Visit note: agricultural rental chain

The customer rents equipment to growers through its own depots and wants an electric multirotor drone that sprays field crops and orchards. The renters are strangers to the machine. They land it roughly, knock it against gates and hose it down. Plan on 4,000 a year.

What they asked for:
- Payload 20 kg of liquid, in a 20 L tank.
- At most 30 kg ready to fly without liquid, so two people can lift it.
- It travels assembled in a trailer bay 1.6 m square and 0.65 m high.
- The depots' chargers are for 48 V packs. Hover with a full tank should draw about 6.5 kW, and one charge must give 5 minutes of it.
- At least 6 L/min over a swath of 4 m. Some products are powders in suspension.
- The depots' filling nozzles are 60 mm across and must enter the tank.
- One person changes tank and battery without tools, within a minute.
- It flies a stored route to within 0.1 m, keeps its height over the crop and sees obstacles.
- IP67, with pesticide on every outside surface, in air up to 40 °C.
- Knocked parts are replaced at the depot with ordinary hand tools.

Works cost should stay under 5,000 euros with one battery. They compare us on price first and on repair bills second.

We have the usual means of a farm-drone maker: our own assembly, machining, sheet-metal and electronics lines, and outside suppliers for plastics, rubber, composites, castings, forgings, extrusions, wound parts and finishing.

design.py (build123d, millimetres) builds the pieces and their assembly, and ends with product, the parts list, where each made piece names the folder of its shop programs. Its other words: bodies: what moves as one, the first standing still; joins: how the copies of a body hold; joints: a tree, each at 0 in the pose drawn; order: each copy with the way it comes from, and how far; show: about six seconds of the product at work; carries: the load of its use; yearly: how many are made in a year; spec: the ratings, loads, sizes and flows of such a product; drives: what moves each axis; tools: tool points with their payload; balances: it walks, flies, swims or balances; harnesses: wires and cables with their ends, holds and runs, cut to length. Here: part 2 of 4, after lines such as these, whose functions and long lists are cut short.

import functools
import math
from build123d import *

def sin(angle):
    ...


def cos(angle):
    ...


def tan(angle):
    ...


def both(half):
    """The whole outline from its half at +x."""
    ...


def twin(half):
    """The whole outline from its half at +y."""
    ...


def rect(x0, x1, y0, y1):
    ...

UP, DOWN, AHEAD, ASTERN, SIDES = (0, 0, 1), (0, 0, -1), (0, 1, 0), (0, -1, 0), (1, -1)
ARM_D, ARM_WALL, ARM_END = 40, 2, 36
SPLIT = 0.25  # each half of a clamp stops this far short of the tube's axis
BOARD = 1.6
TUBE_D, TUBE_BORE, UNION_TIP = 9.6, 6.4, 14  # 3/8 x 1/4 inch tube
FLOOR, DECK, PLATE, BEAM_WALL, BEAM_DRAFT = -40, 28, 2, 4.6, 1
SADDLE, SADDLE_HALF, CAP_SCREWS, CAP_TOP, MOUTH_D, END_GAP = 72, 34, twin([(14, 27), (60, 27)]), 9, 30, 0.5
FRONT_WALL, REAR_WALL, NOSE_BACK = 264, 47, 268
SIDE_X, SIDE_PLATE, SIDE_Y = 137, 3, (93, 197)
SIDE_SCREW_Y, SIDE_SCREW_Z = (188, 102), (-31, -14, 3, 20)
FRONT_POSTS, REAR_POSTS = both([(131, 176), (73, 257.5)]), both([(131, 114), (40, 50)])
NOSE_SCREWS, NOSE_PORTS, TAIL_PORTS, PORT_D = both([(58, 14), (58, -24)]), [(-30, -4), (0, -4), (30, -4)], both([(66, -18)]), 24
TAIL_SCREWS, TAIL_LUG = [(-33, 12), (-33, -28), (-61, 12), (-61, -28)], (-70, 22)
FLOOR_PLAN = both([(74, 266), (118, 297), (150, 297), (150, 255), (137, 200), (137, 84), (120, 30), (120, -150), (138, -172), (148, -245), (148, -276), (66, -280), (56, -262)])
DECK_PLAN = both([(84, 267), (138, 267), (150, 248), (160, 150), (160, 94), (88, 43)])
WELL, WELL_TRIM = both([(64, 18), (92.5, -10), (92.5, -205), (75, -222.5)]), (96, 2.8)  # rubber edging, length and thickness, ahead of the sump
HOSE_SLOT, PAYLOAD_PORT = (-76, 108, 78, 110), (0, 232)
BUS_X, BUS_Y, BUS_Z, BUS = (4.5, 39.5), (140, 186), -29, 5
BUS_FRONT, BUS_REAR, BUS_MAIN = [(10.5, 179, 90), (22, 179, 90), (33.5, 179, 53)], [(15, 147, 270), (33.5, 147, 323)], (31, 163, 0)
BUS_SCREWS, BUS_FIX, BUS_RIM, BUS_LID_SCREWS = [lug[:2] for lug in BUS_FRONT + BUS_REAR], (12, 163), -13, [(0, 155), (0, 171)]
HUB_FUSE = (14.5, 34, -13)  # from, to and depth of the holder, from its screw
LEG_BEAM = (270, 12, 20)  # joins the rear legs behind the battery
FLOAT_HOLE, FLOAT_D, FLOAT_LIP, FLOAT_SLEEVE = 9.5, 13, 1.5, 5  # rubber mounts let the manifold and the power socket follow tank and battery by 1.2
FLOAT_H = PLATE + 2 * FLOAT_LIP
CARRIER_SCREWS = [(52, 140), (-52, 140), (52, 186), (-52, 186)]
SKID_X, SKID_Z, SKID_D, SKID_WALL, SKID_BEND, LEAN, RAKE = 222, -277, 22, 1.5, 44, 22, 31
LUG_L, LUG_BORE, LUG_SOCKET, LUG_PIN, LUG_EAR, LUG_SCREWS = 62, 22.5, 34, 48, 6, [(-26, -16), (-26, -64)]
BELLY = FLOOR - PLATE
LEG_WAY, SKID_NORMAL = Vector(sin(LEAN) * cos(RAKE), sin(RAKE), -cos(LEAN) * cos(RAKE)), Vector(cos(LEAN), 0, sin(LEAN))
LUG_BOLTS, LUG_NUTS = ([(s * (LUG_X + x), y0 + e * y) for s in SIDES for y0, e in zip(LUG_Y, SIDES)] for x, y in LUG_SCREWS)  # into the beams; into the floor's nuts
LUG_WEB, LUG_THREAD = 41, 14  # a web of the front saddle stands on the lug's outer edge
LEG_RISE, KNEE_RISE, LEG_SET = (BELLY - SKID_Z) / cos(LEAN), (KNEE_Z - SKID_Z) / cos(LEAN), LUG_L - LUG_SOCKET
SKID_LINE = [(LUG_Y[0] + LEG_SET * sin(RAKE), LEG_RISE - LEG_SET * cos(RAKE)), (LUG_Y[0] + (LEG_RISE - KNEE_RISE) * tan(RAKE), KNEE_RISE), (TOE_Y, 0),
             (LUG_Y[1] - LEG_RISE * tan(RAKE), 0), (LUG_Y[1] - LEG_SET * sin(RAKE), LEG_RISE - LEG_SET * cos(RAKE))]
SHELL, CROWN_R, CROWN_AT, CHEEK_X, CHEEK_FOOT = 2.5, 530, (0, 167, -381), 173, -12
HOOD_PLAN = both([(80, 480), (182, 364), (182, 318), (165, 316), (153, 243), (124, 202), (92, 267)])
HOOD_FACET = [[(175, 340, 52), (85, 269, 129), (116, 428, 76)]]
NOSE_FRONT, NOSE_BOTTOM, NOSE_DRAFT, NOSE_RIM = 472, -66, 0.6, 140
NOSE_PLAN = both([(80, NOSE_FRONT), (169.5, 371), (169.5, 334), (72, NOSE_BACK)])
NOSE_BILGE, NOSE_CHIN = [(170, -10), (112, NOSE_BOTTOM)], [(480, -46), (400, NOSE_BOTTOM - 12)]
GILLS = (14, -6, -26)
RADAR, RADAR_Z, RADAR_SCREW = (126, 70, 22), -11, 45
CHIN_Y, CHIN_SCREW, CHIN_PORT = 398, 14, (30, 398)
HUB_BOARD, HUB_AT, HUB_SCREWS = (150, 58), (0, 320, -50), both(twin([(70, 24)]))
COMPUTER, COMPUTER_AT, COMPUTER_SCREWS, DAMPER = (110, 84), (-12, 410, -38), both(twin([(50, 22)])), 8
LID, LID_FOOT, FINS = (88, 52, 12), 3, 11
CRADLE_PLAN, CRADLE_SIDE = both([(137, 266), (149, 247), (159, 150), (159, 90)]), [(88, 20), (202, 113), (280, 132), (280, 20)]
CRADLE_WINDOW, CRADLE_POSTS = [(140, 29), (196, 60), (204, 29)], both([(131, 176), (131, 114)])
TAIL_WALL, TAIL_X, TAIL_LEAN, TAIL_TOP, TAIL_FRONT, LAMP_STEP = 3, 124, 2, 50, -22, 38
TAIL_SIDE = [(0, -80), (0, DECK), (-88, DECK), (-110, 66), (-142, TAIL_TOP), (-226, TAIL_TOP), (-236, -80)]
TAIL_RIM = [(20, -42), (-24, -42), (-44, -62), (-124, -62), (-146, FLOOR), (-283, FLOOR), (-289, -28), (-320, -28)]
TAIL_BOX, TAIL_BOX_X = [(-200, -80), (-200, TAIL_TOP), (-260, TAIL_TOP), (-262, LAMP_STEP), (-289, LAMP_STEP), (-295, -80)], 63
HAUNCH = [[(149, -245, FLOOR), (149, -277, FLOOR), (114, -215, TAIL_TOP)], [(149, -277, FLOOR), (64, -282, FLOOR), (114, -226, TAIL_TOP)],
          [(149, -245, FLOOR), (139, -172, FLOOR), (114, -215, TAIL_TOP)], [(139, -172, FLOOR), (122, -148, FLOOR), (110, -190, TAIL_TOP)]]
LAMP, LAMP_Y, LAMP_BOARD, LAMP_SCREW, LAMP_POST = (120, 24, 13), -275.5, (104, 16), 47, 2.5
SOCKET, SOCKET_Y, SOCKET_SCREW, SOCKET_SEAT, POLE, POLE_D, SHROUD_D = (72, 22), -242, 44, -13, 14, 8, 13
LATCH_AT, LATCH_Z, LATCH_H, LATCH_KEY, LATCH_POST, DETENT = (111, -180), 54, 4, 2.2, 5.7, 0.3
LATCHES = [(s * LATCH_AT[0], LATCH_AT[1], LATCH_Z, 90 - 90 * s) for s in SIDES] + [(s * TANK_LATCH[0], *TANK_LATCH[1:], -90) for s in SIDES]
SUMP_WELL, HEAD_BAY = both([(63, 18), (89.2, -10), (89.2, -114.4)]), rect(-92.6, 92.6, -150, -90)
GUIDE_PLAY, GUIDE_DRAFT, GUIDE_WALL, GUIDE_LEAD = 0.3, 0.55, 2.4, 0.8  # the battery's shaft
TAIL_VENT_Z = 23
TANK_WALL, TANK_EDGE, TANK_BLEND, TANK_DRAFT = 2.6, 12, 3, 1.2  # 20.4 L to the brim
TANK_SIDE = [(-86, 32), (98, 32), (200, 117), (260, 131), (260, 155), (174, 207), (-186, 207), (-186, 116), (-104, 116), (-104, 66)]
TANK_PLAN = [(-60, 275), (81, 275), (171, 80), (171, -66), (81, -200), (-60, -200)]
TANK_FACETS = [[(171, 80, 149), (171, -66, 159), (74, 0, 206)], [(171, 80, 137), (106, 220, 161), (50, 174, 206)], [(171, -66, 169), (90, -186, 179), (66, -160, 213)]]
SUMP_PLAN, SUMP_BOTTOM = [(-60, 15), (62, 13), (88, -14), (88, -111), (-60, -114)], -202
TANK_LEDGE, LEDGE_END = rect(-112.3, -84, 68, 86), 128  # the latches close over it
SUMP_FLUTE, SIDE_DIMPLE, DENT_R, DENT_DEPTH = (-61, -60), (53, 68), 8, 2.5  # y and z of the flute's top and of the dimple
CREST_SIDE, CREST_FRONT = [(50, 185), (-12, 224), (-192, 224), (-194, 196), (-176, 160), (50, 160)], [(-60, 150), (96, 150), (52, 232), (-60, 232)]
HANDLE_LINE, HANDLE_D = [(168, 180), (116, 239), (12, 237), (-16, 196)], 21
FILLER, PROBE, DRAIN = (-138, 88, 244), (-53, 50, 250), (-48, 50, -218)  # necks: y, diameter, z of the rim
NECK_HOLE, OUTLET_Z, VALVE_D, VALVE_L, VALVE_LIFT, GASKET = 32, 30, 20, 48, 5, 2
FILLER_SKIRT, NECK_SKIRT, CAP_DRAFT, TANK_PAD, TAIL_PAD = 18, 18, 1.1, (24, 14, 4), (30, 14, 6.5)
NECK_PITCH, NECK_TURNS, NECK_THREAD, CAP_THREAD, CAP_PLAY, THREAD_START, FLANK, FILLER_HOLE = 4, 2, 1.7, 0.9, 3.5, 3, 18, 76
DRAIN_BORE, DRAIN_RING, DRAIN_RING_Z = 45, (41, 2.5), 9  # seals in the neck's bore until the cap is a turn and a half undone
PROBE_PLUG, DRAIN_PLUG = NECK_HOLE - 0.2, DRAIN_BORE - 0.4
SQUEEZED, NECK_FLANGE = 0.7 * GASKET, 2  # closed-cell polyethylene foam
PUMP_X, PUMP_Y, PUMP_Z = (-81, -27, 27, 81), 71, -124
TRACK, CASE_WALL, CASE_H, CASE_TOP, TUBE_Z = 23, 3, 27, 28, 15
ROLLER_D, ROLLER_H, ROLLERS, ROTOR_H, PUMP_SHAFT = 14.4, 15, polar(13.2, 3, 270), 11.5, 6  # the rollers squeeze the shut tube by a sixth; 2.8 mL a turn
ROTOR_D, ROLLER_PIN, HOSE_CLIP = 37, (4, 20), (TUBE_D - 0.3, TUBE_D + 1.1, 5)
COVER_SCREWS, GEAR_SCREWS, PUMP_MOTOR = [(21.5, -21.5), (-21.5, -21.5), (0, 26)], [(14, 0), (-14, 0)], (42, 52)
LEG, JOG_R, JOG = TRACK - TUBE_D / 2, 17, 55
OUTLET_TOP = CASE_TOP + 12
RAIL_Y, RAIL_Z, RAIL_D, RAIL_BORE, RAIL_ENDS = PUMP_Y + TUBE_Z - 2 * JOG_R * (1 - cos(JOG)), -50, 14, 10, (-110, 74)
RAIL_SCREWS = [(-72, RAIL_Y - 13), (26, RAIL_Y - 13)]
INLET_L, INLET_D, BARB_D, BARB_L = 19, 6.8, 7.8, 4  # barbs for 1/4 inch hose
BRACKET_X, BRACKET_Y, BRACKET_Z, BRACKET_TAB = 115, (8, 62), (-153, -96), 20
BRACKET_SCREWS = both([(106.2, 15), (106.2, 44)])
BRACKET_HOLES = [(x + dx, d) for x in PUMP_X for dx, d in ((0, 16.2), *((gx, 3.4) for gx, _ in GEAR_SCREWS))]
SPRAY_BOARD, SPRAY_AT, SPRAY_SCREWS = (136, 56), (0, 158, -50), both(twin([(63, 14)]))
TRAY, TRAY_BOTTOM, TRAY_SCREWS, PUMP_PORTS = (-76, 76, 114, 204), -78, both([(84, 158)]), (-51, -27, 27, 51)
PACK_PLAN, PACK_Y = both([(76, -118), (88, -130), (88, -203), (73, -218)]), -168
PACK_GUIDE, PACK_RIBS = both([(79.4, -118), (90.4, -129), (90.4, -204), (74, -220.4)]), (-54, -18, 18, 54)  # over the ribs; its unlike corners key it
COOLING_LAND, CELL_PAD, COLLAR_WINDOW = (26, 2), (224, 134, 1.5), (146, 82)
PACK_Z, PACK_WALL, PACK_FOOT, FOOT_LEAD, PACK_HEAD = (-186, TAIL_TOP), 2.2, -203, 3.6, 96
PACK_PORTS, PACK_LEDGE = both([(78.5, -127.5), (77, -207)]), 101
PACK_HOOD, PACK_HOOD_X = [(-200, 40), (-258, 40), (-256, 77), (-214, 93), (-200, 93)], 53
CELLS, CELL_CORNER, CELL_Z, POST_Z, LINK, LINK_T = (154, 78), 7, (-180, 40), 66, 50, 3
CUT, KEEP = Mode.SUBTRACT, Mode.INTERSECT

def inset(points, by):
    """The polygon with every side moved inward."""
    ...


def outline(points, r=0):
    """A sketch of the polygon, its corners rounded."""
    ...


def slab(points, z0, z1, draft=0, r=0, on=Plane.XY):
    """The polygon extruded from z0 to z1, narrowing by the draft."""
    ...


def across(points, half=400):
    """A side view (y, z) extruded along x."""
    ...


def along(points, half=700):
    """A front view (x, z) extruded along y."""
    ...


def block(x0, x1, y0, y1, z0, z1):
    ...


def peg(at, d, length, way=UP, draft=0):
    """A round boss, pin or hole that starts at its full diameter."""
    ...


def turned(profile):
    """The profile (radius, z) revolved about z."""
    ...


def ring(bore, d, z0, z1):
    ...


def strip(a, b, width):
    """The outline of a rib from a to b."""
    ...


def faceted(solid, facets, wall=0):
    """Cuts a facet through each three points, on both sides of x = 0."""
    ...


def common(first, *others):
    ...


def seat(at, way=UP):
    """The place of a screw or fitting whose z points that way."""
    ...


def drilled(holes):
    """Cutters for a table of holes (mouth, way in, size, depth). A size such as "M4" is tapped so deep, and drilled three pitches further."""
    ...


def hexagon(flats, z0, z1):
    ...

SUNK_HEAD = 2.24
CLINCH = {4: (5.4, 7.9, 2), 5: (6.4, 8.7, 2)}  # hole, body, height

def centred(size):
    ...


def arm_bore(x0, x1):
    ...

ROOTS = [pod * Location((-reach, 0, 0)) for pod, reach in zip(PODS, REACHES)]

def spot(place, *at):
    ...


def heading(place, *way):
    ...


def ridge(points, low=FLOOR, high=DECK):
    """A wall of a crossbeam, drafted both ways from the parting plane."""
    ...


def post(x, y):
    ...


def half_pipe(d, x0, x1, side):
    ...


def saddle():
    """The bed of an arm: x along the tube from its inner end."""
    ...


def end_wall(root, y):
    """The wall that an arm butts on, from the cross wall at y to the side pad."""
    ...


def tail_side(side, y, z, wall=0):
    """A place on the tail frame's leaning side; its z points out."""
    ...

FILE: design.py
def beam_holes(roots, posts, side_y):
    holes = [(spot(r, x, y, -SPLIT), DOWN, "M5", 12.5) for r in roots for x, y in CAP_SCREWS] + [(r.position, heading(r, -1, 0, 0), MOUTH_D, 6) for r in roots]
    holes += [((x, y, z), way, "M4", 12) for x, y in posts for z, way in ((DECK, DOWN), (FLOOR, UP))]
    return holes + [((s * SIDE_X, side_y, z), (-s, 0, 0), "M5", 9) for s in SIDES for z in SIDE_SCREW_Z]


FRONT_BEAM_HOLES = (beam_holes(ROOTS[:2], FRONT_POSTS, SIDE_SCREW_Y[0]) + [((x, NOSE_BACK, z), ASTERN, "M5", 9) for x, z in NOSE_SCREWS]
                    + [((x, FRONT_WALL + BEAM_WALL / 2, z), ASTERN, PORT_D, 6) for x, z in NOSE_PORTS] + [((x, y, FLOOR), UP, "M5", LUG_THREAD) for x, y in LUG_BOLTS[::2]])
REAR_BEAM_HOLES = (beam_holes(ROOTS[2:], REAR_POSTS, SIDE_SCREW_Y[1]) + [((x, REAR_WALL - BEAM_WALL / 2, z), AHEAD, PORT_D, 6) for x, z in TAIL_PORTS]
                   + [(at.position, heading(at, 0, 0, -1), "M5", 10) for at in (tail_side(s, y, z, TAIL_WALL) for s in SIDES for y, z in TAIL_SCREWS)])


def leg_seat(root):
    """Under a front saddle: the cored boss for the leg's screw with its ribs, and the web that the lug bears on."""
    (x, y, _), cap = spot(root.inverse(), *LUG_BOLTS[0], 0), CAP_SCREWS[0]
    webs = [(strip((-2, y), (x, y), 3), FLOOR), (strip((x, y), cap, 3.4), -16), (strip((LUG_WEB, -28.5), (LUG_WEB, 28.5), 3.4), FLOOR)]
    parts = [peg((x, y, FLOOR), 9, -FLOOR - 3, draft=-0.6), *(slab(web, low, -3, -BEAM_DRAFT) for web, low in webs)]
    return [(part - [peg((-3, 0, 0), ARM_D + 3, SADDLE, (1, 0, 0)), peg((*cap, 0), 6, 13, DOWN)]).moved(root) for part in parts]


def make_crossbeam(front, machined=True):
    root, y, posts, pad = (ROOTS[1], FRONT_WALL, FRONT_POSTS, (177, 196)) if front else (ROOTS[2], REAR_WALL, REAR_POSTS, (95, 114))
    inner, outer = end_wall(root, y)
    with BuildPart() as p:
        add(ridge(rect(SIDE_X - 7, SIDE_X + 2, *pad)))
        add(block(SIDE_X, SIDE_X + 5, 0, 300, -50, 50), mode=CUT)
        if front:
            x = NOSE_SCREWS[0][0]
            add(ridge(strip((x + 5, y - 1.2), (inner[0] + 2, y - 1.2), 6)))  # the corner carries the frame's twist
            add([wall & block(0, 100, 250, NOSE_BACK, -50, 50) for wall in ridge(rect(x - 7, x + 7, NOSE_BACK - 7, NOSE_BACK + 2))])
        else:
            add(ridge(rect(SIDE_X - 5.5, SIDE_X - 1, 82, 100)) + ridge(rect(TAIL_X - 8.5, TAIL_X - 4, TAIL_FRONT - 4, 13), high=0))
            add(peg((TAIL_X - 5, 7, -1), 7, -FLOOR - 1, DOWN, BEAM_DRAFT))
            lug = ridge(rect(TAIL_X - 7.5, TAIL_X + 2, TAIL_LUG[0], TAIL_FRONT), high=TAIL_LUG[1])
            lug += [rib for y0, _ in TAIL_SCREWS[::2] for rib in ridge(rect(TAIL_X - 10.5, TAIL_X - 6, y0 - 5, y0 + 5), high=TAIL_LUG[1])]
            add([wall.split(Plane(tail_side(1, 0, 0, TAIL_WALL)), Keep.BOTTOM) for wall in lug])
            corner = spot(root, -BEAM_WALL / 2 - END_GAP - 0.1, SADDLE_HALF + 1, 0)
            outer = (corner.X, corner.Y)
        add(ridge(strip((-5, y), inner, BEAM_WALL)) + ridge(strip(inner, outer, BEAM_WALL)))
        add([peg((*inner, 0), BEAM_WALL + 2, abs(z), (0, 0, z), BEAM_DRAFT) for z in (FLOOR, DECK)])
        add([half for at in posts if at[0] > 0 for half in post(*at)])
        add(saddle().moved(root))
        if front:
            add(leg_seat(root))
            add(peg((*LUG_BOLTS[0], 0), 4, 21, DOWN, BEAM_DRAFT), mode=CUT)
        split(bisect_by=Plane.YZ)
        mirror(about=Plane.YZ)
        if machined:
            add(drilled(FRONT_BEAM_HOLES if front else REAR_BEAM_HOLES), mode=CUT)
    return p.part


def make_arm_cap():
    with BuildPart() as p:
        add([half_pipe(ARM_D + 6, 1, SADDLE - 2, 1), half_pipe(ARM_D + 11, SADDLE - 5, SADDLE, 1)])
        add(slab(rect(CAP_SCREWS[0][0] - 5.7, SADDLE - 3, 1 - SADDLE_HALF, SADDLE_HALF - 1), SPLIT, 3.5, 3, 4))
        add([slab(rect(x - 5.5, x + 5.5, -y - 5.5, y + 5.5), 1, CAP_TOP, 3, 4.5) for x, y in CAP_SCREWS[:2]])
        add([arm_bore(0, SADDLE + 1), *(peg((x, y, 0), 5.4, 10, draft=-1.5) for x, y in CAP_SCREWS)], mode=CUT)
    return p.part


def make_side_beam():
    """Flat: x is the body's y, and y the body's z."""
    with BuildPart() as p:
        with BuildSketch():
            add(outline(rect(*SIDE_Y, FLOOR + 0.5, DECK - 0.5), 4))
            with Locations([(y, z) for y in SIDE_SCREW_Y for z in SIDE_SCREW_Z]):
                Circle(2.75, mode=CUT)
        extrude(amount=SIDE_PLATE)
    return p.part


SPRAY_POSTS = [(SPRAY_AT[0] + x, SPRAY_AT[1] + y) for x, y in SPRAY_SCREWS]
TAIL_FEET, LEG_BEAM_Y = both([(80, -268)]), LUG_BOLTS[1][1]
LEG_BEAM_SCREWS = both([(40, LEG_BEAM_Y)])
LEG_BEAM_HOLES = [((x, y, FLOOR), UP, "M5", LUG_THREAD) for x, y in LUG_BOLTS[1::2]] + [((x, y, FLOOR), UP, "M4", 10) for x, y in LEG_BEAM_SCREWS]


def make_leg_beam():
    with BuildPart() as p:
        with BuildSketch(Plane.XY.offset(FLOOR)), Locations((0, LEG_BEAM_Y)):
            Rectangle(*LEG_BEAM[:2])
        extrude(amount=LEG_BEAM[2])
        add(drilled(LEG_BEAM_HOLES), mode=CUT)
    return p.part


TRIM_SECTION = twin([(-WELL_TRIM[1], 1), (-0.5, 3), (7, 2.6), (7, PLATE / 2), (0, PLATE / 2)])


def make_well_trim():
    """x = 0 at the plate's edge."""
    with BuildPart() as p:
        add(slab(TRIM_SECTION, -WELL_TRIM[0] / 2, WELL_TRIM[0] / 2))
    return p.part


def make_floor():
    holes = {4.5: FRONT_POSTS + REAR_POSTS + TAIL_FEET + LEG_BEAM_SCREWS, 5.5: LUG_BOLTS, FLOAT_HOLE: RAIL_SCREWS, CLINCH[5][0]: LUG_NUTS, CLINCH[4][0]: BRACKET_SCREWS + TRAY_SCREWS + CARRIER_SCREWS,
             4.2: SPRAY_POSTS, PORT_D: [PAYLOAD_PORT], 30: [(0, RAIL_Y)]}
    with BuildPart() as p:
        with BuildSketch(Plane.XY.offset(BELLY)):
            add(outline(FLOOR_PLAN, 5))
            add([outline(WELL, 8), outline(rect(*HOSE_SLOT), 8)], mode=CUT)
            for d, places in holes.items():
                with Locations(places):
                    Circle(d / 2, mode=CUT)
        extrude(amount=PLATE, dir=UP)
    return p.part


def make_deck():
    with BuildPart() as p:
        with BuildSketch(Plane.XY.offset(DECK)):
            add(outline(DECK_PLAN, 5))
            with Locations(FRONT_POSTS + REAR_POSTS):
                Circle(2.25, mode=CUT)
            with Locations((0, RAIL_Y)):
                Circle(20, mode=CUT)
        extrude(amount=PLATE, dir=UP)
    return p.part


BUS_HOLES = [((x, y, BUS / 2), DOWN, "M4", BUS + 2) for x, y in BUS_SCREWS] + [((*BUS_MAIN[:2], BUS / 2), DOWN, "M5", BUS + 2), ((*BUS_FIX, BUS / 2), DOWN, 3.2, BUS + 1)]


def make_bus_bar():
    with BuildPart() as p:
        add(slab(rect(*BUS_X, *BUS_Y), -BUS / 2, BUS / 2))
        add(drilled(BUS_HOLES), mode=CUT)
    return p.part


def make_bus_carrier():
    """Two cells that keep the bars apart and off the floor; a slot in the wall clocks each lug."""
    (x0, x1), (y0, y1), base = BUS_X, BUS_Y, FLOOR + 2
    with BuildPart() as p:
        add(slab(rect(-58, 58, y0 - 6, y1 + 6), FLOOR, base, 2, 4))
        for s in SIDES:
            cell = rect(s * x0, s * x1, y0, y1)
            add(slab(inset(cell, -2.4), base, BUS_RIM, 0.6, 3))
            add([slab(inset(cell, 1), base, BUS_Z, -1, 1), slab(inset(cell, -0.2), BUS_Z, BUS_RIM, -0.6, 0.4)], mode=CUT)
            add(peg((s * BUS_FIX[0], BUS_FIX[1], base), 6.6, BUS_Z - base, draft=1))
            add(peg((s * BUS_FIX[0], BUS_FIX[1], base), 2.3, 10), mode=CUT)
            for (x, y, turn), width in [(BUS_MAIN, 12), *((lug, 8.6) for lug in BUS_FRONT + BUS_REAR)]:
                add(slab(strip((s * x, y), (s * (x + 16 * cos(turn)), y + 16 * sin(turn)), width), BUS_Z + 2, BUS_RIM, -0.6), mode=CUT)
        add([peg((x, y, base), 6.6, BUS_RIM - base, draft=0.6) for x, y in BUS_LID_SCREWS])
        add([peg((x, y, FLOOR), 4.5, 2) for x, y in CARRIER_SCREWS] + [peg((x, y, BUS_RIM), 2.4, 10, DOWN, 0.6) for x, y in BUS_LID_SCREWS], mode=CUT)
        add([peg((x, y, FLOOR), 4, 15, draft=1) for x, y in BUS_LID_SCREWS], mode=CUT)
    return p.part


BUS_LID = inset(rect(-BUS_X[1], BUS_X[1], *BUS_Y), -4.4)


def make_bus_cover():
    """z = 0 on the carrier's rim; its edge drips clear of the slots."""
    with BuildPart() as p:
        add(slab(BUS_LID, -1.5, 2, 2, 4))
        add([slab(inset(BUS_LID, 1.8), -1.5, 0, 2, 2.5), *(peg((x, y, 0), 3.2, 2) for x, y in BUS_LID_SCREWS)], mode=CUT)
    return p.part


def make_hub_fuse():
    """Sealed holder whose tab lies under the terminal screw; it points along y."""
    near, far, low = HUB_FUSE
    with BuildPart() as p:
        add([slab(rect(-4, 4, -4, near + 4), 0, RING_LUG, r=3), slab(rect(-5, 5, near, far), low, RING_LUG + 1, r=2)])
        add(peg((0, 0, 0), 4.3, RING_LUG), mode=CUT)
    return p.part


# ---------------------------------------------------------------- landing gear
def egg(on, r, tail_r, length):
    """Two arcs and their tangents; the small arc lies toward -y."""
    lean = math.degrees(math.asin((r - tail_r) / length))
    a, b = ([on.from_local_coords((s * radius * cos(lean), y - radius * sin(lean))) for s in SIDES] for radius, y in ((r, 0), (tail_r, -length)))
    nose, tail = on.from_local_coords((0, r)), on.from_local_coords((0, -length - tail_r))
    return Wire([Edge.make_three_point_arc(a[0], nose, a[1]), Edge.make_line(a[1], b[1]), Edge.make_three_point_arc(b[1], tail, b[0]), Edge.make_line(b[0], a[0])])


def lug_holes(side):
    way, normal = (Vector(side * v.X, v.Y, v.Z) for v in (LEG_WAY, SKID_NORMAL))
    return [(way * LUG_L, -way, LUG_BORE, LUG_SOCKET), (way * LUG_PIN + normal * 16, -normal, 5, 33), *(((side * x, y, 0), DOWN, 5.5, LUG_EAR + 1) for x, y in LUG_SCREWS)]


def make_leg_lug(side, machined=True):
    """The origin is where the leg's axis meets the floor plate. Side 1 serves front right and rear left."""
    rise = Vector(-sin(LEAN), 0, cos(LEAN))
    top, end = Plane(rise * 10 - Vector(0, 3, 0), SKID_NORMAL, rise), Plane(LEG_WAY * (LUG_L + 1), SKID_NORMAL, -LEG_WAY)
    with BuildPart() as p:
        add(Solid.make_loft([egg(top, 17, 5, 82), egg(end, 14.5, 13.5, 3)], ruled=True))
        split(bisect_by=Plane.XY, keep=Keep.BOTTOM)
        for s in SIDES:
            split(bisect_by=Plane(LEG_WAY * LUG_L, z_dir=LEG_WAY + SKID_NORMAL * (s * tan(3))), keep=Keep.BOTTOM)
        add(slab([(4, 4), (-34, -8), (-34, -72), (4, -77)], -LUG_EAR, 0).split(Plane((0, 0, 0), z_dir=SKID_NORMAL), Keep.BOTTOM))
        if machined:
            add(drilled(lug_holes(1)), mode=CUT)
        if side < 0:
            mirror(about=Plane.YZ, mode=Mode.REPLACE)
    return p.part


SKID_HOLES = [((y + e * (LUG_PIN - LEG_SET) * sin(RAKE), h - (LUG_PIN - LEG_SET) * cos(RAKE), SKID_D / 2), DOWN, 5, SKID_D + 1) for (y, h), e in zip(SKID_LINE[::4], SIDES)]


def make_skid():
    with BuildPart() as p:
        with BuildLine() as line:
            FilletPolyline(*SKID_LINE, radius=SKID_BEND)
        with BuildSketch(Plane(SKID_LINE[0], x_dir=UP, z_dir=(sin(RAKE), -cos(RAKE), 0))):
            Circle(SKID_D / 2)
            Circle(SKID_D / 2 - SKID_WALL, mode=CUT)
        sweep(path=line.wire())
        add(drilled(SKID_HOLES), mode=CUT)
    return p.part


# ---------------------------------------------------------------- nose
@functools.cache
def crown(wall=0):
    """All that lies under the hood: a dome, two side facets and two cheeks."""
    dome = Solid.make_sphere(CROWN_R - wall).moved(Location(CROWN_AT, (0, 90, 0)))
    solid = faceted(common(dome, slab(rect(wall - CHEEK_X - 2, CHEEK_X + 2 - wall, 130, 540), -120, 200, 1)), HOOD_FACET, wall)
    creases = [e for e in solid.edges() if 140 < e.center().Y < 530 and e.center().Z > -100]
    return solid.fillet(12 - wall, creases)


HOOD_SCREWS = [seat((s * (CHEEK_X + 2 - (z + 120) * tan(1)), 352, z), (s * cos(1), 0, sin(1))) for s in SIDES for z in (2, 30)]
HOOD_HOLES = [(at.position, heading(at, 0, 0, -1), 3.5, 3) for at in HOOD_SCREWS]
NOSE_HOLES = [(spot(at, 0, 0, -SHELL), heading(at, 0, 0, -1), 4, 7) for at in HOOD_SCREWS]


def make_hood(machined=True):
    with BuildPart() as p:
        add(crown())
        add(crown(SHELL), mode=CUT)
        add(slab(HOOD_PLAN, CHEEK_FOOT, 160, 0.6, 5), mode=KEEP)
        if machined:
            add(drilled(HOOD_HOLES), mode=CUT)
    return p.part


@functools.cache
def nose_skin(wall=0):
    """The nose tub up to above its rim. Outside, its front and back are square, for the radar and the crossbeam."""
    (x0, y0), (x1, y1), (x2, y2), (x3, y3) = NOSE_PLAN[:4]
    longer = both([(x0 + 4 * (x0 - x1) / (y0 - y1), y0 + 4), (x1, y1), (x2, y2), (x3 - 4 * (x3 - x2) / (y3 - y2), y3 - 4)])
    walls = slab(inset(NOSE_PLAN, wall) if wall else longer, NOSE_RIM, NOSE_BOTTOM - 5, NOSE_DRAFT, 6 - wall)
    bilge = along(inset(both([(NOSE_BILGE[0][0], 200), *NOSE_BILGE]), wall))
    chin = across(inset([(250, 200), (NOSE_CHIN[0][0], 200), *NOSE_CHIN, (250, NOSE_CHIN[1][1])], wall))
    return common(walls, bilge, chin, block(-200, 200, NOSE_BACK, NOSE_FRONT, -100, 200))


def nose_wall(z):
    """The thickness of the tub's front and back at that height."""
    return SHELL + (NOSE_RIM - z) * tan(NOSE_DRAFT)


def nose_pins(front):
    """Holes through the front or the back wall."""
    if front:
        return [peg((x, NOSE_FRONT + 1, z), d, 7, ASTERN) for x, z, d in ((RADAR_SCREW, RADAR_Z, 4.5), (-RADAR_SCREW, RADAR_Z, 4.5), (0, RADAR_Z + 20, 12))]
    return [peg((x, NOSE_BACK - 1, z), 5.5, 7, AHEAD) for x, z in NOSE_SCREWS] + [peg((x, NOSE_BACK - 1, z), PORT_D, 7, AHEAD, 1) for x, z in NOSE_PORTS]


HUB_POSTS = [(HUB_AT[0] + x, HUB_AT[1] + y, HUB_AT[2]) for x, y in HUB_SCREWS]
COMPUTER_POSTS = [(COMPUTER_AT[0] + x, COMPUTER_AT[1] + y, COMPUTER_AT[2] - DAMPER) for x, y in COMPUTER_SCREWS]


def make_nose(machined=True):
    (x0, y0), (x1, y1) = NOSE_PLAN[:2]

    def on_face(s, t, out):
        return s * (x0 + (x1 - x0) * t), y0 + (y1 - y0) * t + out

    with BuildPart() as p:
        add(nose_skin())
        add([slab([on_face(s, 0.1, -4), on_face(s, 0.2, 1.5), on_face(s, 0.72, 1.5), on_face(s, 0.74, -4)], z - 1.2, z + 1.2) for s in SIDES for z in GILLS])
        add([slab(rect(s * 160, s * (CHEEK_X - 0.5), 346, 358), 70, -9, NOSE_DRAFT) for s in SIDES])  # lands for the hood's screws
        add(nose_skin(SHELL), mode=CUT)
        add(crown(SHELL), mode=KEEP)
        add([peg(at, d, 30, DOWN, -1) & nose_skin(SHELL / 2) for posts, d in ((HUB_POSTS, 6), (COMPUTER_POSTS, 8)) for at in posts])
        add([peg(at, d, depth, DOWN, 0.55) for posts, d, depth in ((HUB_POSTS, 2.3, 12), (COMPUTER_POSTS, 4, 15)) for at in posts], mode=CUT)
        add([peg((x, y, NOSE_BOTTOM), d, SHELL) for x, y, d in ((CHIN_SCREW, CHIN_Y, 4.5), (-CHIN_SCREW, CHIN_Y, 4.5), (*CHIN_PORT, 12))], mode=CUT)
        add(nose_pins(True) + nose_pins(False), mode=CUT)
        if machined:
            add(drilled(NOSE_HOLES), mode=CUT)
    return p.part


def make_cheek():
    with BuildPart() as p:
        add(slab([(-20, 0), (20, 0), (14, 46), (-14, 46)], 0, 3, 20, 4))
    return p.part


def make_radar():
    """z points ahead."""
    w, h, deep = RADAR
    with BuildPart() as p:
        add(slab(centred((w + 6, h + 4)), 0, deep, 8, 8))
        fillet(p.edges().group_by(Axis.Z)[-1], 2)
        add([peg((s * RADAR_SCREW, 0, 0), 4, 10) for s in SIDES], mode=CUT)
        with GridLocations(w - 15, h - 17, 2, 2):  # the radome's screws in their wells
            add([ring(5.5, 7, deep - 2.5, deep), peg((0, 0, deep), 6, 0.6, DOWN), hexagon(2.5, deep - 2.5, deep)], mode=CUT)
    return p.part


def make_height_sensor():
    """z = 0 under the nose; the face looks down and ahead."""
    with BuildPart() as p:
        add(across([(-28, 0), (26, 0), (30, -22), (2, -42), (-28, -36)], 42))
        fillet([e for e in p.edges() if e.center().Z < -1], 4)
        add([peg((s * CHIN_SCREW, 0, 0), 4, 10, DOWN) for s in SIDES], mode=CUT)
    return p.part


def make_damper():
    """Rubber bobbin with an M3 stud and an M3 socket."""
    with BuildPart() as p:
        add([peg((0, 0, 0), 8, DAMPER), peg((0, 0, 0), 3, 4, DOWN)])
        add(peg((0, 0, DAMPER), 3, 4.5, DOWN), mode=CUT)
    return p.part


def make_computer_lid():
    length, width, high = LID
    with BuildPart() as p:
        add(slab(centred(LID), 0, high, 3, 4))
        add([slab(rect(s * (length / 2 - 4), s * COMPUTER[0] / 2, -width / 2 - 1, width / 2 + 1), 0, LID_FOOT, 3, 3) for s in SIDES])
        with GridLocations(7.4, 0, FINS, 1):
            add(slab(rect(-1.2, 1.2, 4 - width / 2, width / 2 - 4), high, high + 9, 3))
        add(slab(inset(centred(LID), 2), 0, high - 2, 3, 2), mode=CUT)
        add([peg((x, y, 0), 3.3, LID_FOOT, draft=-3) for x, y in COMPUTER_SCREWS], mode=CUT)
    return p.part


@functools.cache
def cradle_skin(wall=0):
    (y0, z0), (y1, z1), crest, _ = CRADLE_SIDE
    side = [(2 * y0 - y1, 2 * z0 - z1), (y1, z1), crest, (crest[0], 2 * z0 - z1)]
    plan = [(x, max(y, 106)) for x, y in CRADLE_PLAN]
    return faceted(common(slab(inset(plan, wall), DECK + PLATE - bool(wall), 150, 3, 8 - wall), across(inset(side, wall))), HOOD_FACET, SHELL + wall)


def cradle_wells():
    return [peg((x, y, DECK + PLATE + SHELL), 8.6, 80, draft=-0.8) for x, y in CRADLE_POSTS]


def make_cradle():
    top = DECK + PLATE
    with BuildPart() as p:
        add(cradle_skin())
        add([cradle_skin(SHELL), across(CRADLE_WINDOW)], mode=CUT)
        add([peg((x, y, top), 13, 80, draft=-0.8) & cradle_skin(SHELL / 2) for x, y in CRADLE_POSTS])
        add(cradle_wells() + [peg((x, y, top), 4.5, SHELL) for x, y in CRADLE_POSTS], mode=CUT)
    return p.part


# ---------------------------------------------------------------- tail
@functools.cache
def tail_skin(wall=0):
    """Side channels, haunches over the rear legs and the lamp box, run on below the rim."""
    def leaning(x):
        return along(both([(x - wall - z * tan(TAIL_LEAN), z) for z in (-70, 80)]))
    haunches = faceted(block(-170, 170, -300, -160, -70, TAIL_TOP - wall), HAUNCH, wall)
    return common(across(inset(TAIL_SIDE, wall)), leaning(TAIL_X)).fuse(haunches, common(across(inset(TAIL_BOX, wall)), leaning(TAIL_BOX_X))).clean()


def under_tail():
    return across([*TAIL_RIM, (TAIL_RIM[-1][0], -200), (TAIL_RIM[0][0], -200)])


def pack_shaft(wall=0, low=FLOOR):
    """The room that guides the battery from the floor up."""
    return slab(inset(PACK_GUIDE, -GUIDE_PLAY - wall), low, TAIL_TOP, -GUIDE_DRAFT, 4 + wall)


def detent(half=1, play=0):
    """A ridge under the latch's tongue, with flanks of 20 degrees."""
    return across(both([(0.3 + play, DETENT), (0.3 + play + (DETENT + 0.1) / tan(20), -0.1)]), half).moved(Location((-5.4, 0, 0)))


def latch_post(high):
    """z = 0 under the latch."""
    with BuildPart() as p:
        add([peg((0, 0, 0), 13.6, high, DOWN, -1), peg((0, 0, 0), 8, LATCH_POST, draft=0.6), block(0, 5.6, -1, 1, 0, LATCH_KEY), detent()])
    return p.part


def make_tail_frame(machined=True):
    ceiling = TAIL_TOP - TAIL_WALL
    with BuildPart() as p:
        add([tail_skin(), *(latch_post(z - TAIL_TOP + 1).moved(Location((x, y, z), (0, 0, turn))) for x, y, z, turn in LATCHES)])
        add([tail_skin(TAIL_WALL), *(peg((x, y, z - TAIL_WALL), 8.6, z - TAIL_TOP + 1, DOWN, -1) for x, y, z, _ in LATCHES)], mode=CUT)
        add([peg((x, y, z - TAIL_WALL), 3.3, 10) for x, y, z, _ in LATCHES], mode=CUT)
        walls = [slab(inset(SUMP_WELL, -2.2), 14, 80, -GUIDE_DRAFT, 10), slab(inset(HEAD_BAY, -GUIDE_WALL), ceiling, 80, -GUIDE_DRAFT)]
        add([pack_shaft(GUIDE_WALL), *(wall & tail_skin() for wall in walls)])
        add([pack_shaft(), slab(SUMP_WELL, 14, 80, GUIDE_DRAFT, 8), slab(HEAD_BAY, TAIL_TOP, 80, -1)], mode=CUT)
        for z, way in ((FLOOR, 1), (TAIL_TOP, -1)):  # a lead-in at each end
            add(slab(inset(PACK_GUIDE, -GUIDE_PLAY - GUIDE_LEAD - (z - FLOOR) * tan(GUIDE_DRAFT)), z, z + 4 * way, 20, 4), mode=CUT)
        add([under_tail(), across([(TAIL_FRONT + 1, -70), (TAIL_FRONT - 1, 40), (40, 40), (40, -70)])], mode=CUT)
        for s in SIDES:
            add([peg((s * SOCKET_SCREW, SOCKET_Y, ceiling + 1), 10.6, 11, DOWN, 1), peg((s * LAMP_SCREW, LAMP_Y, LAMP_STEP - 1), 6.8, LAMP_POST + 1, draft=1)])
            add([peg((s * SOCKET_SCREW, SOCKET_Y, ceiling + 0.5), 2.8, 12, DOWN), peg((s * LAMP_SCREW, LAMP_Y, LAMP_STEP - 4), 3.3, 8)], mode=CUT)
        add([slab(inset(centred(SOCKET), -1.5), ceiling, TAIL_TOP, r=3).moved(Location((0, SOCKET_Y, 0))), peg((0, LAMP_Y, LAMP_STEP), 12, TAIL_WALL, DOWN)], mode=CUT)
        if machined:
            add(drilled(TAIL_HOLES), mode=CUT)
        add([peg((x, y, FLOOR), 8.4, 40, draft=-1) & tail_skin(TAIL_WALL / 2) for x, y in TAIL_FEET])
        add([peg((x, y, FLOOR), 3.4, 12.5, draft=0.6) for x, y in TAIL_FEET], mode=CUT)
    return p.part


BOX_TOP, BOX_FOOT = TAIL_BOX[-2:]
TAIL_BACK = Vector(0, BOX_FOOT[1] - BOX_TOP[1], BOX_TOP[0] - BOX_FOOT[0]).normalized()
TAIL_VENT = seat((0, BOX_TOP[0] + (LAMP_STEP - TAIL_VENT_Z) * TAIL_BACK.Z / TAIL_BACK.Y, TAIL_VENT_Z), TAIL_BACK)
TAIL_HOLES = [(at.position, heading(at, 0, 0, -1), 5.5, 4) for at in (TAIL_VENT, *(tail_side(s, y, z) for s in SIDES for y, z in TAIL_SCREWS))]


def make_tail_vent():
    with BuildPart() as p:
        add(turned([(1, 1.4), (3.5, 1.4), (4.5, 0), (2.85, 0), (2.85, -TAIL_WALL), (3.2, -TAIL_WALL), (2.3, -5), (1, -5)]))
    return p.part


def make_tail_lens():
    with BuildPart() as p:
        add(slab(centred(LAMP), 0, LAMP[2], 4, 7))
        fillet(p.edges().group_by(Axis.Z)[-1], 4)
        room = slab(inset(centred(LAMP), 2), 0, LAMP[2] - 2, 4, 5)
        add(room.fillet(2, room.edges().group_by(Axis.Z)[-1]), mode=CUT)
        add([peg((s * LAMP_SCREW, 0, LAMP_POST + BOARD), 6.4, 7.5, draft=-1) for s in SIDES])
        add([peg((s * LAMP_SCREW, 0, LAMP_POST + BOARD), 2.4, 7, draft=0.6) for s in SIDES], mode=CUT)
    return p.part

def make_latch():
    """Shut, its tongue points to -x, over the ledge of the battery or the tank. The O-ring presses it onto the detent, shut and open."""
    with BuildPart() as p:
        add([peg((0, 0, 0), 16, LATCH_H, draft=2), slab(rect(-19, 0, -6, 6), 0, LATCH_H - 0.5, 2, 3)])
        add(slab(rect(-18, -10, -1.3, 1.3), LATCH_H - 1, 12, 2, 0.8))
        add([peg((0, 0, 0), 8.3, LATCH_H, draft=0.6), slab([(-1, 1), (6, 1), (6, -2.5), (2.5, -6), (-1, -6)], 0, LATCH_KEY + 0.3)], mode=CUT)  # a quarter turn for the key
        add([detent(3, 0.1).rotate(Axis.Z, turn) for turn in (0, -90)], mode=CUT)
    return p.part


def make_power_socket():
    """z = 0 at its face; the pins stand in wells, dead while the battery is out."""
    with BuildPart() as p:
        add([slab(centred(SOCKET), -50, 0, r=3), slab(rect(-SOCKET_SCREW - 8, SOCKET_SCREW + 8, -8, 8), SOCKET_SEAT - FLOAT_LIP - PLATE, SOCKET_SEAT - FLOAT_LIP, r=3)])
        add([peg((s * POLE, 0, 0), SHROUD_D + 5, 3, DOWN, 40) for s in SIDES], mode=CUT)  # funnels that take up the battery's play in its shaft
        add([peg((s * POLE, 0, 0), SHROUD_D + 0.2, 22, DOWN) for s in SIDES] + [peg((s * SOCKET_SCREW, 0, SOCKET_SEAT), FLOAT_HOLE, FLOAT_H, DOWN) for s in SIDES], mode=CUT)
        add([peg((s * POLE, 0, -22), POLE_D, 18) for s in SIDES])
    return p.part


# ---------------------------------------------------------------- tank
def rounded(solid, r, wall):
    """Rounds every edge of a half body but those on its cut side."""
    left = min(v.X for v in solid.vertices()) + 1
    hollow = [e for e in solid.edges() if e.center().X > left and e.is_interior]
    solid = solid.fillet(r + wall, hollow) if hollow else solid
    return solid.fillet(r - wall, [e for e in creases(solid) if e.center().X > left])


def creases(solid, least=4):
    """The edges at which faces meet at an angle."""
    faces = {}
    for face in solid.faces():
        for edge in face.edges():
            faces.setdefault(edge, []).append(face)
    return [e for e, pair in faces.items() if len(pair) == 2 and pair[0].normal_at(e @ 0.5).get_angle(pair[1].normal_at(e @ 0.5)) > least]


def blended(body, feature, r):
    """The two as one, with a fillet where they meet."""
    whole, left = (body + feature).solid(), min(v.X for v in body.vertices()) + 1
    return whole.fillet(r, [e for e in creases(whole) if e.center().X > left and all(part.shell().distance_to(e @ 0.5) < 0.01 for part in (body, feature))])


def crowned(points, wall):
    """A side view drawn out to starboard with the mould's draft."""
    return slab(inset(points, wall - 40 * tan(TANK_DRAFT)), -40, 200, TANK_DRAFT, on=Plane.YZ)


def thread_turns(r, high, top, breaks=1):
    """A right-hand ridge that stands so high on the radius r, with so many breaks a turn; it ends at z = top."""
    foot = r - math.copysign(0.5, high)
    path = Edge.make_helix(NECK_PITCH, (1 / breaks - 0.05) * NECK_PITCH, r)
    section = [(x - z * tan(2), z) for x, z in twin([(foot, 0.4 + abs(r + high - foot) * tan(FLANK)), (r + high, 0.4)])]
    arc = Solid.sweep(Plane.XZ * outline(section), path, is_frenet=True)
    return [arc.moved(Location((0, 0, top + (k / breaks - NECK_TURNS) * NECK_PITCH), (0, 0, 99 + 360 * k / breaks))) for k in range(NECK_TURNS * breaks)]


def tank_dents(wall):
    """The flute down the sump's starboard side, and the dimple in the body's."""
    r, (y, z) = DENT_R + wall, SUMP_FLUTE
    flute = peg((SUMP_PLAN[2][0] + DENT_R - DENT_DEPTH, y, z + wall), 2 * r, z - SUMP_BOTTOM + 20, DOWN)
    dimple = Solid.make_sphere(r).moved(Location((TANK_PLAN[2][0] + DENT_R - DENT_DEPTH, *SIDE_DIMPLE)))
    return [flute.fillet(r - 1, flute.edges().group_by(Axis.Z)[-1]), dimple]


@functools.cache
def tank_skin(wall=0):
    """Outside of the tank; with a wall, the room in it."""
    body = rounded(faceted(common(crowned(TANK_SIDE, wall), slab(inset(TANK_PLAN, wall), 0, 300)), TANK_FACETS, wall), TANK_EDGE, wall)
    sump = rounded(common(crowned(rect(-150, 50, SUMP_BOTTOM, 160), wall), slab(inset(SUMP_PLAN, wall), -300, 300)), TANK_EDGE, wall)
    crest = rounded(common(crowned(CREST_SIDE, wall), along(inset(CREST_FRONT, wall))), 8, wall)
    ledge = rounded(common(crowned(TANK_LEDGE, wall), block(-60, LEDGE_END - wall, -200, 0, 0, 200)), 4.8, wall)
    with BuildLine(Plane.YZ) as line:
        FilletPolyline(*HANDLE_LINE, radius=16)
    path = line.wire()
    handle = Solid.sweep(Plane(path @ 0, x_dir=(1, 0, 0), z_dir=path % 0) * outline(centred((30 - 2 * wall, HANDLE_D - 2 * wall)), 9.5 - wall), path)
    necks = [peg((0, y, 210), d - 2 * wall, z - 210 - wall) for y, d, z in (FILLER, PROBE)]
    if wall:
        necks = [neck.fillet(1.8, neck.edges().group_by(Axis.Z)[-1]) for neck in necks]
    with BuildPart() as p:
        add(body)
        for feature in (sump, ledge, crest, handle):
            add(blended(p.part.solid(), feature, TANK_BLEND + wall), mode=Mode.REPLACE)
        add(tank_dents(wall), mode=CUT)
        split(bisect_by=Plane.YZ)
        mirror(about=Plane.YZ)
        for neck in (*necks, peg((0, DRAIN[0], -190), DRAIN[1] - 2 * wall, wall - 190 - DRAIN[2], DOWN)):
            add(blended(p.part.solid(), neck, TANK_BLEND + wall), mode=Mode.REPLACE)
        add(peg((0, RAIL_Y, OUTLET_Z + wall), 32 - wall / 2, 4, draft=-62))
        if not wall:
            for (y, d, z), flip in ((FILLER, 0), (PROBE, 0), (DRAIN, 180)):
                add([Location((0, y, z), (flip, 0, 0)) * turn for turn in thread_turns(d / 2, NECK_THREAD, -THREAD_START, 2)])  # broken at the parting line
    return p.part


TANK_HOLES = [((0, PROBE[0], PROBE[2]), DOWN, NECK_HOLE, 4), ((0, FILLER[0], FILLER[2]), DOWN, FILLER_HOLE, 4), ((0, RAIL_Y, OUTLET_Z), UP, 14, 4),
              ((0, DRAIN[0], DRAIN[2]), UP, DRAIN_BORE, 17)]


def make_tank():
    with BuildPart() as p:
        add(tank_skin())
        add(tank_skin(TANK_WALL), mode=CUT)
        add(drilled(TANK_HOLES), mode=CUT)
    return p.part


def make_cap(neck, skirt, rim, vent=0):
    """z = 0 inside its top, and the neck's rim lies so far below. Its thread bears under the neck's."""
    bore = (neck + CAP_PLAY) / 2
    r, flank = bore + 2.4, 0.8 + (NECK_THREAD + CAP_THREAD - CAP_PLAY / 2 - 0.1) * tan(FLANK) + 0.03
    with BuildPart() as p:
        add(peg((0, 0, -skirt), 2 * r, skirt + SHELL, draft=1))
        fillet(p.edges().sort_by(Axis.Z)[-1], 2)
        with PolarLocations(0, 12):
            add(slab(rect(r - 1.6, r + 1.8, -1.6, 1.6), -skirt, 0, 2))
        add(peg((0, 0, 0), 2 * (bore + 0.1 - (rim + THREAD_START + NECK_PITCH) * tan(CAP_DRAFT)), skirt, DOWN, -CAP_DRAFT), mode=CUT)
        add(thread_turns(bore + 0.1, -CAP_THREAD, -rim - THREAD_START - flank))
        if vent:
            add(peg((0, 0, 0), vent, SHELL), mode=CUT)
    return p.part


def make_filler_cap():
    return make_cap(FILLER[1], FILLER_SKIRT, SQUEEZED, vent=6)


def make_neck_cap():
    return make_cap(PROBE[1], NECK_SKIRT, SQUEEZED + NECK_FLANGE)


def make_vent():
    """Lets air into the tank and no liquid out; its bead catches under the cap's top."""
    with BuildPart() as p:
        add(turned([(1.8, 1.5), (6.5, 1.5), (7, 0), (3.15, 0), (3.15, -SHELL), (3.7, -SHELL), (3.7, -SHELL - 0.6), (2.6, -6), (0.8, -10), (0, -10), (0, -9), (1.8, -5.5)]))
    return p.part


def make_level_probe():
    """Float probe with its own cell and radio; z = 0 under its flange."""
    with BuildPart() as p:
        add([peg((0, 0, 0), PROBE[1], NECK_FLANGE), peg((0, 0, 0), PROBE_PLUG, 36, DOWN), peg((0, 0, 0), 8, 350, DOWN), peg((0, 0, -90), 28, 28, DOWN)])
    return p.part


def make_strainer():
    """Mesh foot with a barb; z = 0 on top of its flange."""
    with BuildPart() as p:
        add([peg((0, 0, 0), DRAIN[1], NECK_FLANGE, DOWN), peg((0, 0, 0), DRAIN_PLUG, DRAIN_RING_Z + 3), peg((0, 0, 0), 30, 34), peg((0, 0, 34), 9, 12)])
        add([peg((0, 0, 2), 27, 30), peg((0, 0, 30), 7, 16), ring(DRAIN_RING[0], DRAIN[1], DRAIN_RING_Z - 1.7, DRAIN_RING_Z + 1.7)], mode=CUT)
        with PolarLocations(0, 8):
            add(block(10, 16, -1.5, 1.5, DRAIN_RING_Z + 4, 30), mode=CUT)
    return p.part


def make_outlet_valve():
    """Self-closing coupling insert; z = 0 on top of its flange."""
    with BuildPart() as p:
        r = VALVE_D / 2
        add(turned([(3.5, 20), (4.5, 20), (4.5, 5), (6.9, 5), (6.9, 0), (15, 0), (15, -3), (r, -3), (r, -36), (r - 1.8, -36), (r - 1.8, -39.4), (r, -39.4), (r, 6 - VALVE_L), (r - 3.5, -VALVE_L), (3.5, -VALVE_L)]))
    return p.part


def make_o_ring(bore, cord):
    with BuildPart() as p:
        Torus((bore + cord) / 2, cord / 2)
    return p.part


# ---------------------------------------------------------------- pumps
INLETS = [x - LEG for x in PUMP_X]


def rail_bores():
    return [peg((x, RAIL_Y, RAIL_Z), RAIL_BORE, abs(x) - 8, (-x, 0, 0), 0.55) for x in RAIL_ENDS]


def make_manifold():
    (x0, x1), at = RAIL_ENDS, (0, RAIL_Y, RAIL_Z)
    with BuildPart() as p:
        add(peg((x0, RAIL_Y, RAIL_Z), RAIL_D, x1 - x0, (1, 0, 0)))
        add([peg(at, VALVE_D + 5.6, -RAIL_Z, draft=0.55), peg(at, VALVE_D + 5.6, 8, DOWN, 3)])
        add([part for x in INLETS for part in (peg((x, RAIL_Y, RAIL_Z), INLET_D, INLET_L - BARB_L, DOWN, 0.6), peg((x, RAIL_Y, RAIL_Z - INLET_L + BARB_L), BARB_D, BARB_L, DOWN, 12))])
        for x, y in RAIL_SCREWS:
            add([peg((x, y, RAIL_Z), 7.6, BELLY - FLOAT_LIP - RAIL_Z, draft=1), slab(rect(x - 4.5, x + 4.5, y - 4.5, RAIL_Y - 3), RAIL_Z, RAIL_Z - 2.5, 2, 2)])
            add(peg((x, y, BELLY), 2.8, 11, DOWN), mode=CUT)
        add([*rail_bores(), peg((0, RAIL_Y, 0), VALVE_D + 0.55, 5.5 - RAIL_Z, DOWN, 0.55), peg((0, RAIL_Y, 0), VALVE_D + 2, 3, DOWN, 20)], mode=CUT)
        add([peg((x, RAIL_Y, RAIL_Z), 4, 20, DOWN, -0.55) for x in INLETS], mode=CUT)
        nose = OUTLET_Z - VALVE_L  # a finned pin lifts the valve's poppet as the tank seats
        add([slab(rect(-u, u, RAIL_Y - v, RAIL_Y + v), RAIL_Z - 6, nose - 4, 0.55) for u, v in ((5, 1.1), (1.1, 5))])
        add(peg((0, RAIL_Y, RAIL_Z - 6), 4.4, nose + VALVE_LIFT - RAIL_Z + 6, draft=0.55))
    return p.part


def make_rail_plug():
    with BuildPart() as p:
        add([peg((0, 0, 0), RAIL_D, 2, draft=2), peg((0, 0, 0), RAIL_BORE, 3, DOWN, 0.55)])
        add(peg((0, 0, 0), RAIL_BORE - 3.5, 3, DOWN, -2), mode=CUT)
    return p.part


def horseshoe(r, top, z0, z1, draft):
    """Round below the shaft and square above it."""
    def rim(z, less):
        a, b, c, d = ((x * (r - less), y, z) for x, y in ((1, 0), (1, top - less), (-1, top - less), (-1, 0)))
        return Wire([Edge.make_line(a, b), Edge.make_line(b, c), Edge.make_line(c, d), Edge.make_three_point_arc(d, (0, less - r, z), a)])
    return Solid.make_loft([rim(z0, 0), rim(z1, abs(z1 - z0) * tan(draft))], ruled=True)


def tube_notches():
    return [slab(rect(s * LEG - TUBE_D / 2 + 0.2, s * LEG + TUBE_D / 2 - 0.4, CASE_TOP - 5, CASE_TOP + 2), TUBE_Z - TUBE_D / 2, CASE_H + 1, -0.6) for s in SIDES]


def make_pump_case():
    with BuildPart() as p:
        add(horseshoe(TRACK + CASE_WALL, CASE_TOP, CASE_H, 0, 0.6))
        add([peg((x, y, CASE_H), 6.4, 12, DOWN, 0.6) for x, y in COVER_SCREWS[:2]])
        add([slab(strip((x, y), (0.75 * x, 0.75 * y), 3), CASE_H, CASE_H - 12, 0.6) for x, y in COVER_SCREWS[:2]])
        add([horseshoe(TRACK + 0.1, CASE_TOP - CASE_WALL, CASE_H, CASE_WALL, 0.6), *tube_notches()], mode=CUT)
        add(peg((*COVER_SCREWS[2], CASE_H), 6, CASE_H - 1, DOWN, -0.6))
        add([peg((x, y, CASE_H), 2.4, 10, DOWN, 0.6) for x, y in COVER_SCREWS], mode=CUT)
        add([peg((0, 0, 0), 16.2, CASE_WALL), *(peg((x, y, 0), 3.4, CASE_WALL) for x, y in GEAR_SCREWS)], mode=CUT)
        add([peg((x, y, CASE_WALL), SUNK_HEAD * 3, 2, DOWN, 45) for x, y in GEAR_SCREWS], mode=CUT)
    return p.part


def make_pump_cover():
    r = TRACK + CASE_WALL
    with BuildPart() as p:
        add([slab(rect(-r, r, -r, CASE_TOP), 0, 2, 3, 4), peg((0, 0, 2), 34, 1.5, draft=30), peg((*COVER_SCREWS[2], 0), 8.4, 2, draft=3)])
        add([peg((0, 0, 0), 31, 1.5, draft=30), *(peg((x, y, 0), 3.2, 2) for x, y in COVER_SCREWS)], mode=CUT)
    return p.part


def flatted(d, z0, z1):
    return peg((0, 0, z0), d, z1 - z0) - block(-d, d, d / 2 - 0.5, d, z0 - 1, z1 + 1)


def make_pump_rotor():
    """One of two like halves that meet at z = 0."""
    web = ROLLER_H / 2 + 0.2
    with BuildPart() as p:
        add([peg((0, 0, ROTOR_H), ROTOR_D, ROTOR_H - web, DOWN, 2), peg((0, 0, web), 10, web, DOWN, 1)])
        add([flatted(PUMP_SHAFT, 0, ROTOR_H), *(peg((x, y, web), ROLLER_PIN[0] - 0.07, ROLLER_PIN[1] / 2 + 0.05 - web) for x, y in ROLLERS)], mode=CUT)
    return p.part


def make_roller():
    with BuildPart() as p:
        add(ring(ROLLER_PIN[0] + 0.2, ROLLER_D, 0, ROLLER_H))
    return p.part


def make_pump_tube():
    """The inlet leg, at +x, steps back to the manifold."""
    start, top = Vector(-LEG, OUTLET_TOP, TUBE_Z), Vector(LEG, CASE_TOP + 1, TUBE_Z)
    jog = Vector(0, JOG_R * sin(JOG), -JOG_R * (1 - cos(JOG)))
    with BuildPart() as p:
        with BuildLine() as line:
            Line(start, (-LEG, 0, TUBE_Z))
            ThreePointArc((-LEG, 0, TUBE_Z), (0, -LEG, TUBE_Z), (LEG, 0, TUBE_Z))
            Line((LEG, 0, TUBE_Z), top)
            first = TangentArc(top, top + jog, tangent=AHEAD)
            TangentArc(top + jog, top + jog * 2, tangent=first % 1)
            Line(top + jog * 2, top + jog * 2 + Vector(0, 9, 0))
        with BuildSketch(Plane(start, z_dir=ASTERN)):
            Circle(TUBE_D / 2)
            Circle(TUBE_BORE / 2, mode=CUT)
        sweep(path=line.wire())
    return p.part


def make_pump_motor():
    with BuildPart() as p:
        add([peg((0, 0, -PLATE), *PUMP_MOTOR, DOWN), peg((0, 0, -PLATE), 16, 4)])
        chamfer(p.edges().sort_by(Axis.Z)[0], 2)
        add([peg((0, 0, -20), PUMP_SHAFT + 0.06, 25), *(peg((x, y, -PLATE), 3, 7, DOWN) for x, y in GEAR_SCREWS)], mode=CUT)
    return p.part


def make_pump_shaft():
    with BuildPart() as p:
        add([peg((0, 0, -20), PUMP_SHAFT, 20 + TUBE_Z - ROTOR_H), flatted(PUMP_SHAFT, TUBE_Z - ROTOR_H, TUBE_Z + ROTOR_H)])
    return p.part


def folded(line, on, z0, z1):
    """Sheet bent along a line of right angles, which is its outer face; the inner radius is one thickness."""
    inner = inset(line, PLATE)
    for end, near in ((0, 1), (-1, -2)):
        inner[end] = tuple(i if a == b else a for a, b, i in zip(line[end], line[near], inner[near]))
    face = outline(line + inner[::-1])
    for corners, r in ((line[1:-1], 2 * PLATE), (inner[1:-1], PLATE)):
        face = face.fillet_2d(r, [v for v in face.vertices() if any(math.dist((v.X, v.Y), c) < 0.01 for c in corners)])
    return Solid.extrude(on * face.moved(Location((0, 0, z0))), on.z_dir * (z1 - z0))


def make_pump_bracket():
    x, (y0, y1), (z0, z1) = BRACKET_X, BRACKET_Y, BRACKET_Z
    with BuildPart() as p:
        add(folded(both([(x, y0), (x, PUMP_Y)]), Plane.XY, z0, z1))
        add([folded([(s * x, z1), (s * x, BELLY), (s * (x - BRACKET_TAB), BELLY)], Plane.XZ, -y1, -y0) for s in SIDES])
        add([peg((px, PUMP_Y, PUMP_Z), d, PLATE, ASTERN) for px, d in BRACKET_HOLES], mode=CUT)
        add([peg((sx, sy, BELLY), 4.5, PLATE, DOWN) for sx, sy in BRACKET_SCREWS], mode=CUT)
    return p.part


def tray_skin(wall=0):
    solid = slab(inset(rect(*TRAY), wall), BELLY, TRAY_BOTTOM + wall, 5, 10 - wall)
    return solid.fillet(6 - wall, solid.edges().group_by(Axis.Z)[0])


def make_belly_tray():
    with BuildPart() as p:
        add([tray_skin(), *(slab(rect(x - 12, x + 12, y - 7, y + 7), BELLY, BELLY - 2.5, 2, 5).moved(Location((-math.copysign(5, x), 0, 0))) for x, y in TRAY_SCREWS)])
        add(tray_skin(2), mode=CUT)
        add([slab(rect(x - 6, x + 6, y - 6, y + 6), BELLY, BELLY - 22, 3) for x, y in [(0, TRAY[3]), *((x, TRAY[2]) for x in PUMP_PORTS)]], mode=CUT)
        add([peg((x, y, BELLY), 4.5, 3, DOWN) for x, y in TRAY_SCREWS], mode=CUT)
    return p.part


# ---------------------------------------------------------------- battery
def pack_section():
    """The extruded sleeve: guide ribs outside, lands that take the cells' heat inside, a screw port in each corner."""
    with BuildSketch() as s:
        with Locations([(0, PACK_Y + dy) for dy in (-26, 28)]):
            Rectangle(200, 6)
        with Locations([(x, PACK_Y) for x in PACK_RIBS]):
            Rectangle(6, 120)
        add(outline(PACK_GUIDE[::-1]), mode=KEEP)
        add(outline(inset(PACK_PLAN, 1), 3))
        add(outline(inset(PACK_PLAN, 1 + PACK_WALL), 1), mode=CUT)
        for side, align in zip(SIDES, (Align.MIN, Align.MAX)):
            with Locations([(x, PACK_Y + side * (CELLS[1] / 2 + 0.8 * CELL_PAD[2])) for x in PACK_RIBS]):
                Rectangle(*COOLING_LAND, align=(Align.CENTER, align))
                Rectangle(2, 7, align=(Align.CENTER, align))
        with Locations(PACK_PORTS):
            Circle(3.8)
            Circle(1.65, mode=CUT)
    return s.sketch.face()


def make_pack_sleeve():
    with BuildPart() as p:
        extrude(pack_section().moved(Location((0, 0, PACK_Z[0]))), PACK_Z[1] - PACK_Z[0], UP)
    return p.part


def port_wells(z, way):
    return [peg((x, y, z + way * 3), 9, 50, (0, 0, way), -0.6) for x, y in PACK_PORTS]


def port_bosses(z, way, skin):
    return [peg((x, y, z), 13.6, 60, (0, 0, way), -0.6) & skin for x, y in PACK_PORTS]


def pack_foot_skin(wall=0):
    """Within the sleeve's ribs, and tapered below to find the shaft."""
    (_, front), (x, _), _, (_, back) = PACK_GUIDE[:4]
    taper = slab(inset(rect(-x, x, back, front), FOOT_LEAD + 1.1 * wall), PACK_FOOT - 1, PACK_Z[0] + 1, -25)
    return common(slab(inset(PACK_GUIDE, wall + 0.2), PACK_Z[0], PACK_FOOT + wall, 1, 8 - wall), taper)


def make_pack_foot():
    with BuildPart() as p:
        add(pack_foot_skin())
        add(pack_foot_skin(SHELL) & slab(inset(PACK_PLAN, 2.2), PACK_Z[0], PACK_FOOT, 1, 4), mode=CUT)
        add(port_bosses(PACK_Z[0], -1, pack_foot_skin(SHELL / 2)))
        add([slab(rect(x - 1, x + 1, PACK_Y - 36, PACK_Y + 36), PACK_FOOT + 1, PACK_Z[0], 1) for x in PACK_RIBS])
        add(port_wells(PACK_Z[0], -1) + [peg((x, y, PACK_Z[0]), 4.5, 3, DOWN) for x, y in PACK_PORTS], mode=CUT)
    return p.part


@functools.cache
def pack_head_skin(wall=0):
    main = slab(inset(PACK_PLAN, wall - 3.4), PACK_Z[1], PACK_HEAD - wall, 1, 8 - wall)
    hood = common(slab(rect(wall - PACK_HOOD_X, PACK_HOOD_X - wall, -270, -205), PACK_Z[1], 100, 2), across(inset(PACK_HOOD, wall)))
    return main.fuse(hood).clean()


(KEY_Y0, KEY_Z0), (KEY_Y1, KEY_Z1) = PACK_HOOD[2:4]
KEYPAD = Plane((0, KEY_Y0 + 0.4 * (KEY_Y1 - KEY_Y0), KEY_Z0 + 0.4 * (KEY_Z1 - KEY_Z0)), (1, 0, 0), (0, KEY_Z0 - KEY_Z1, KEY_Y1 - KEY_Y0)).location
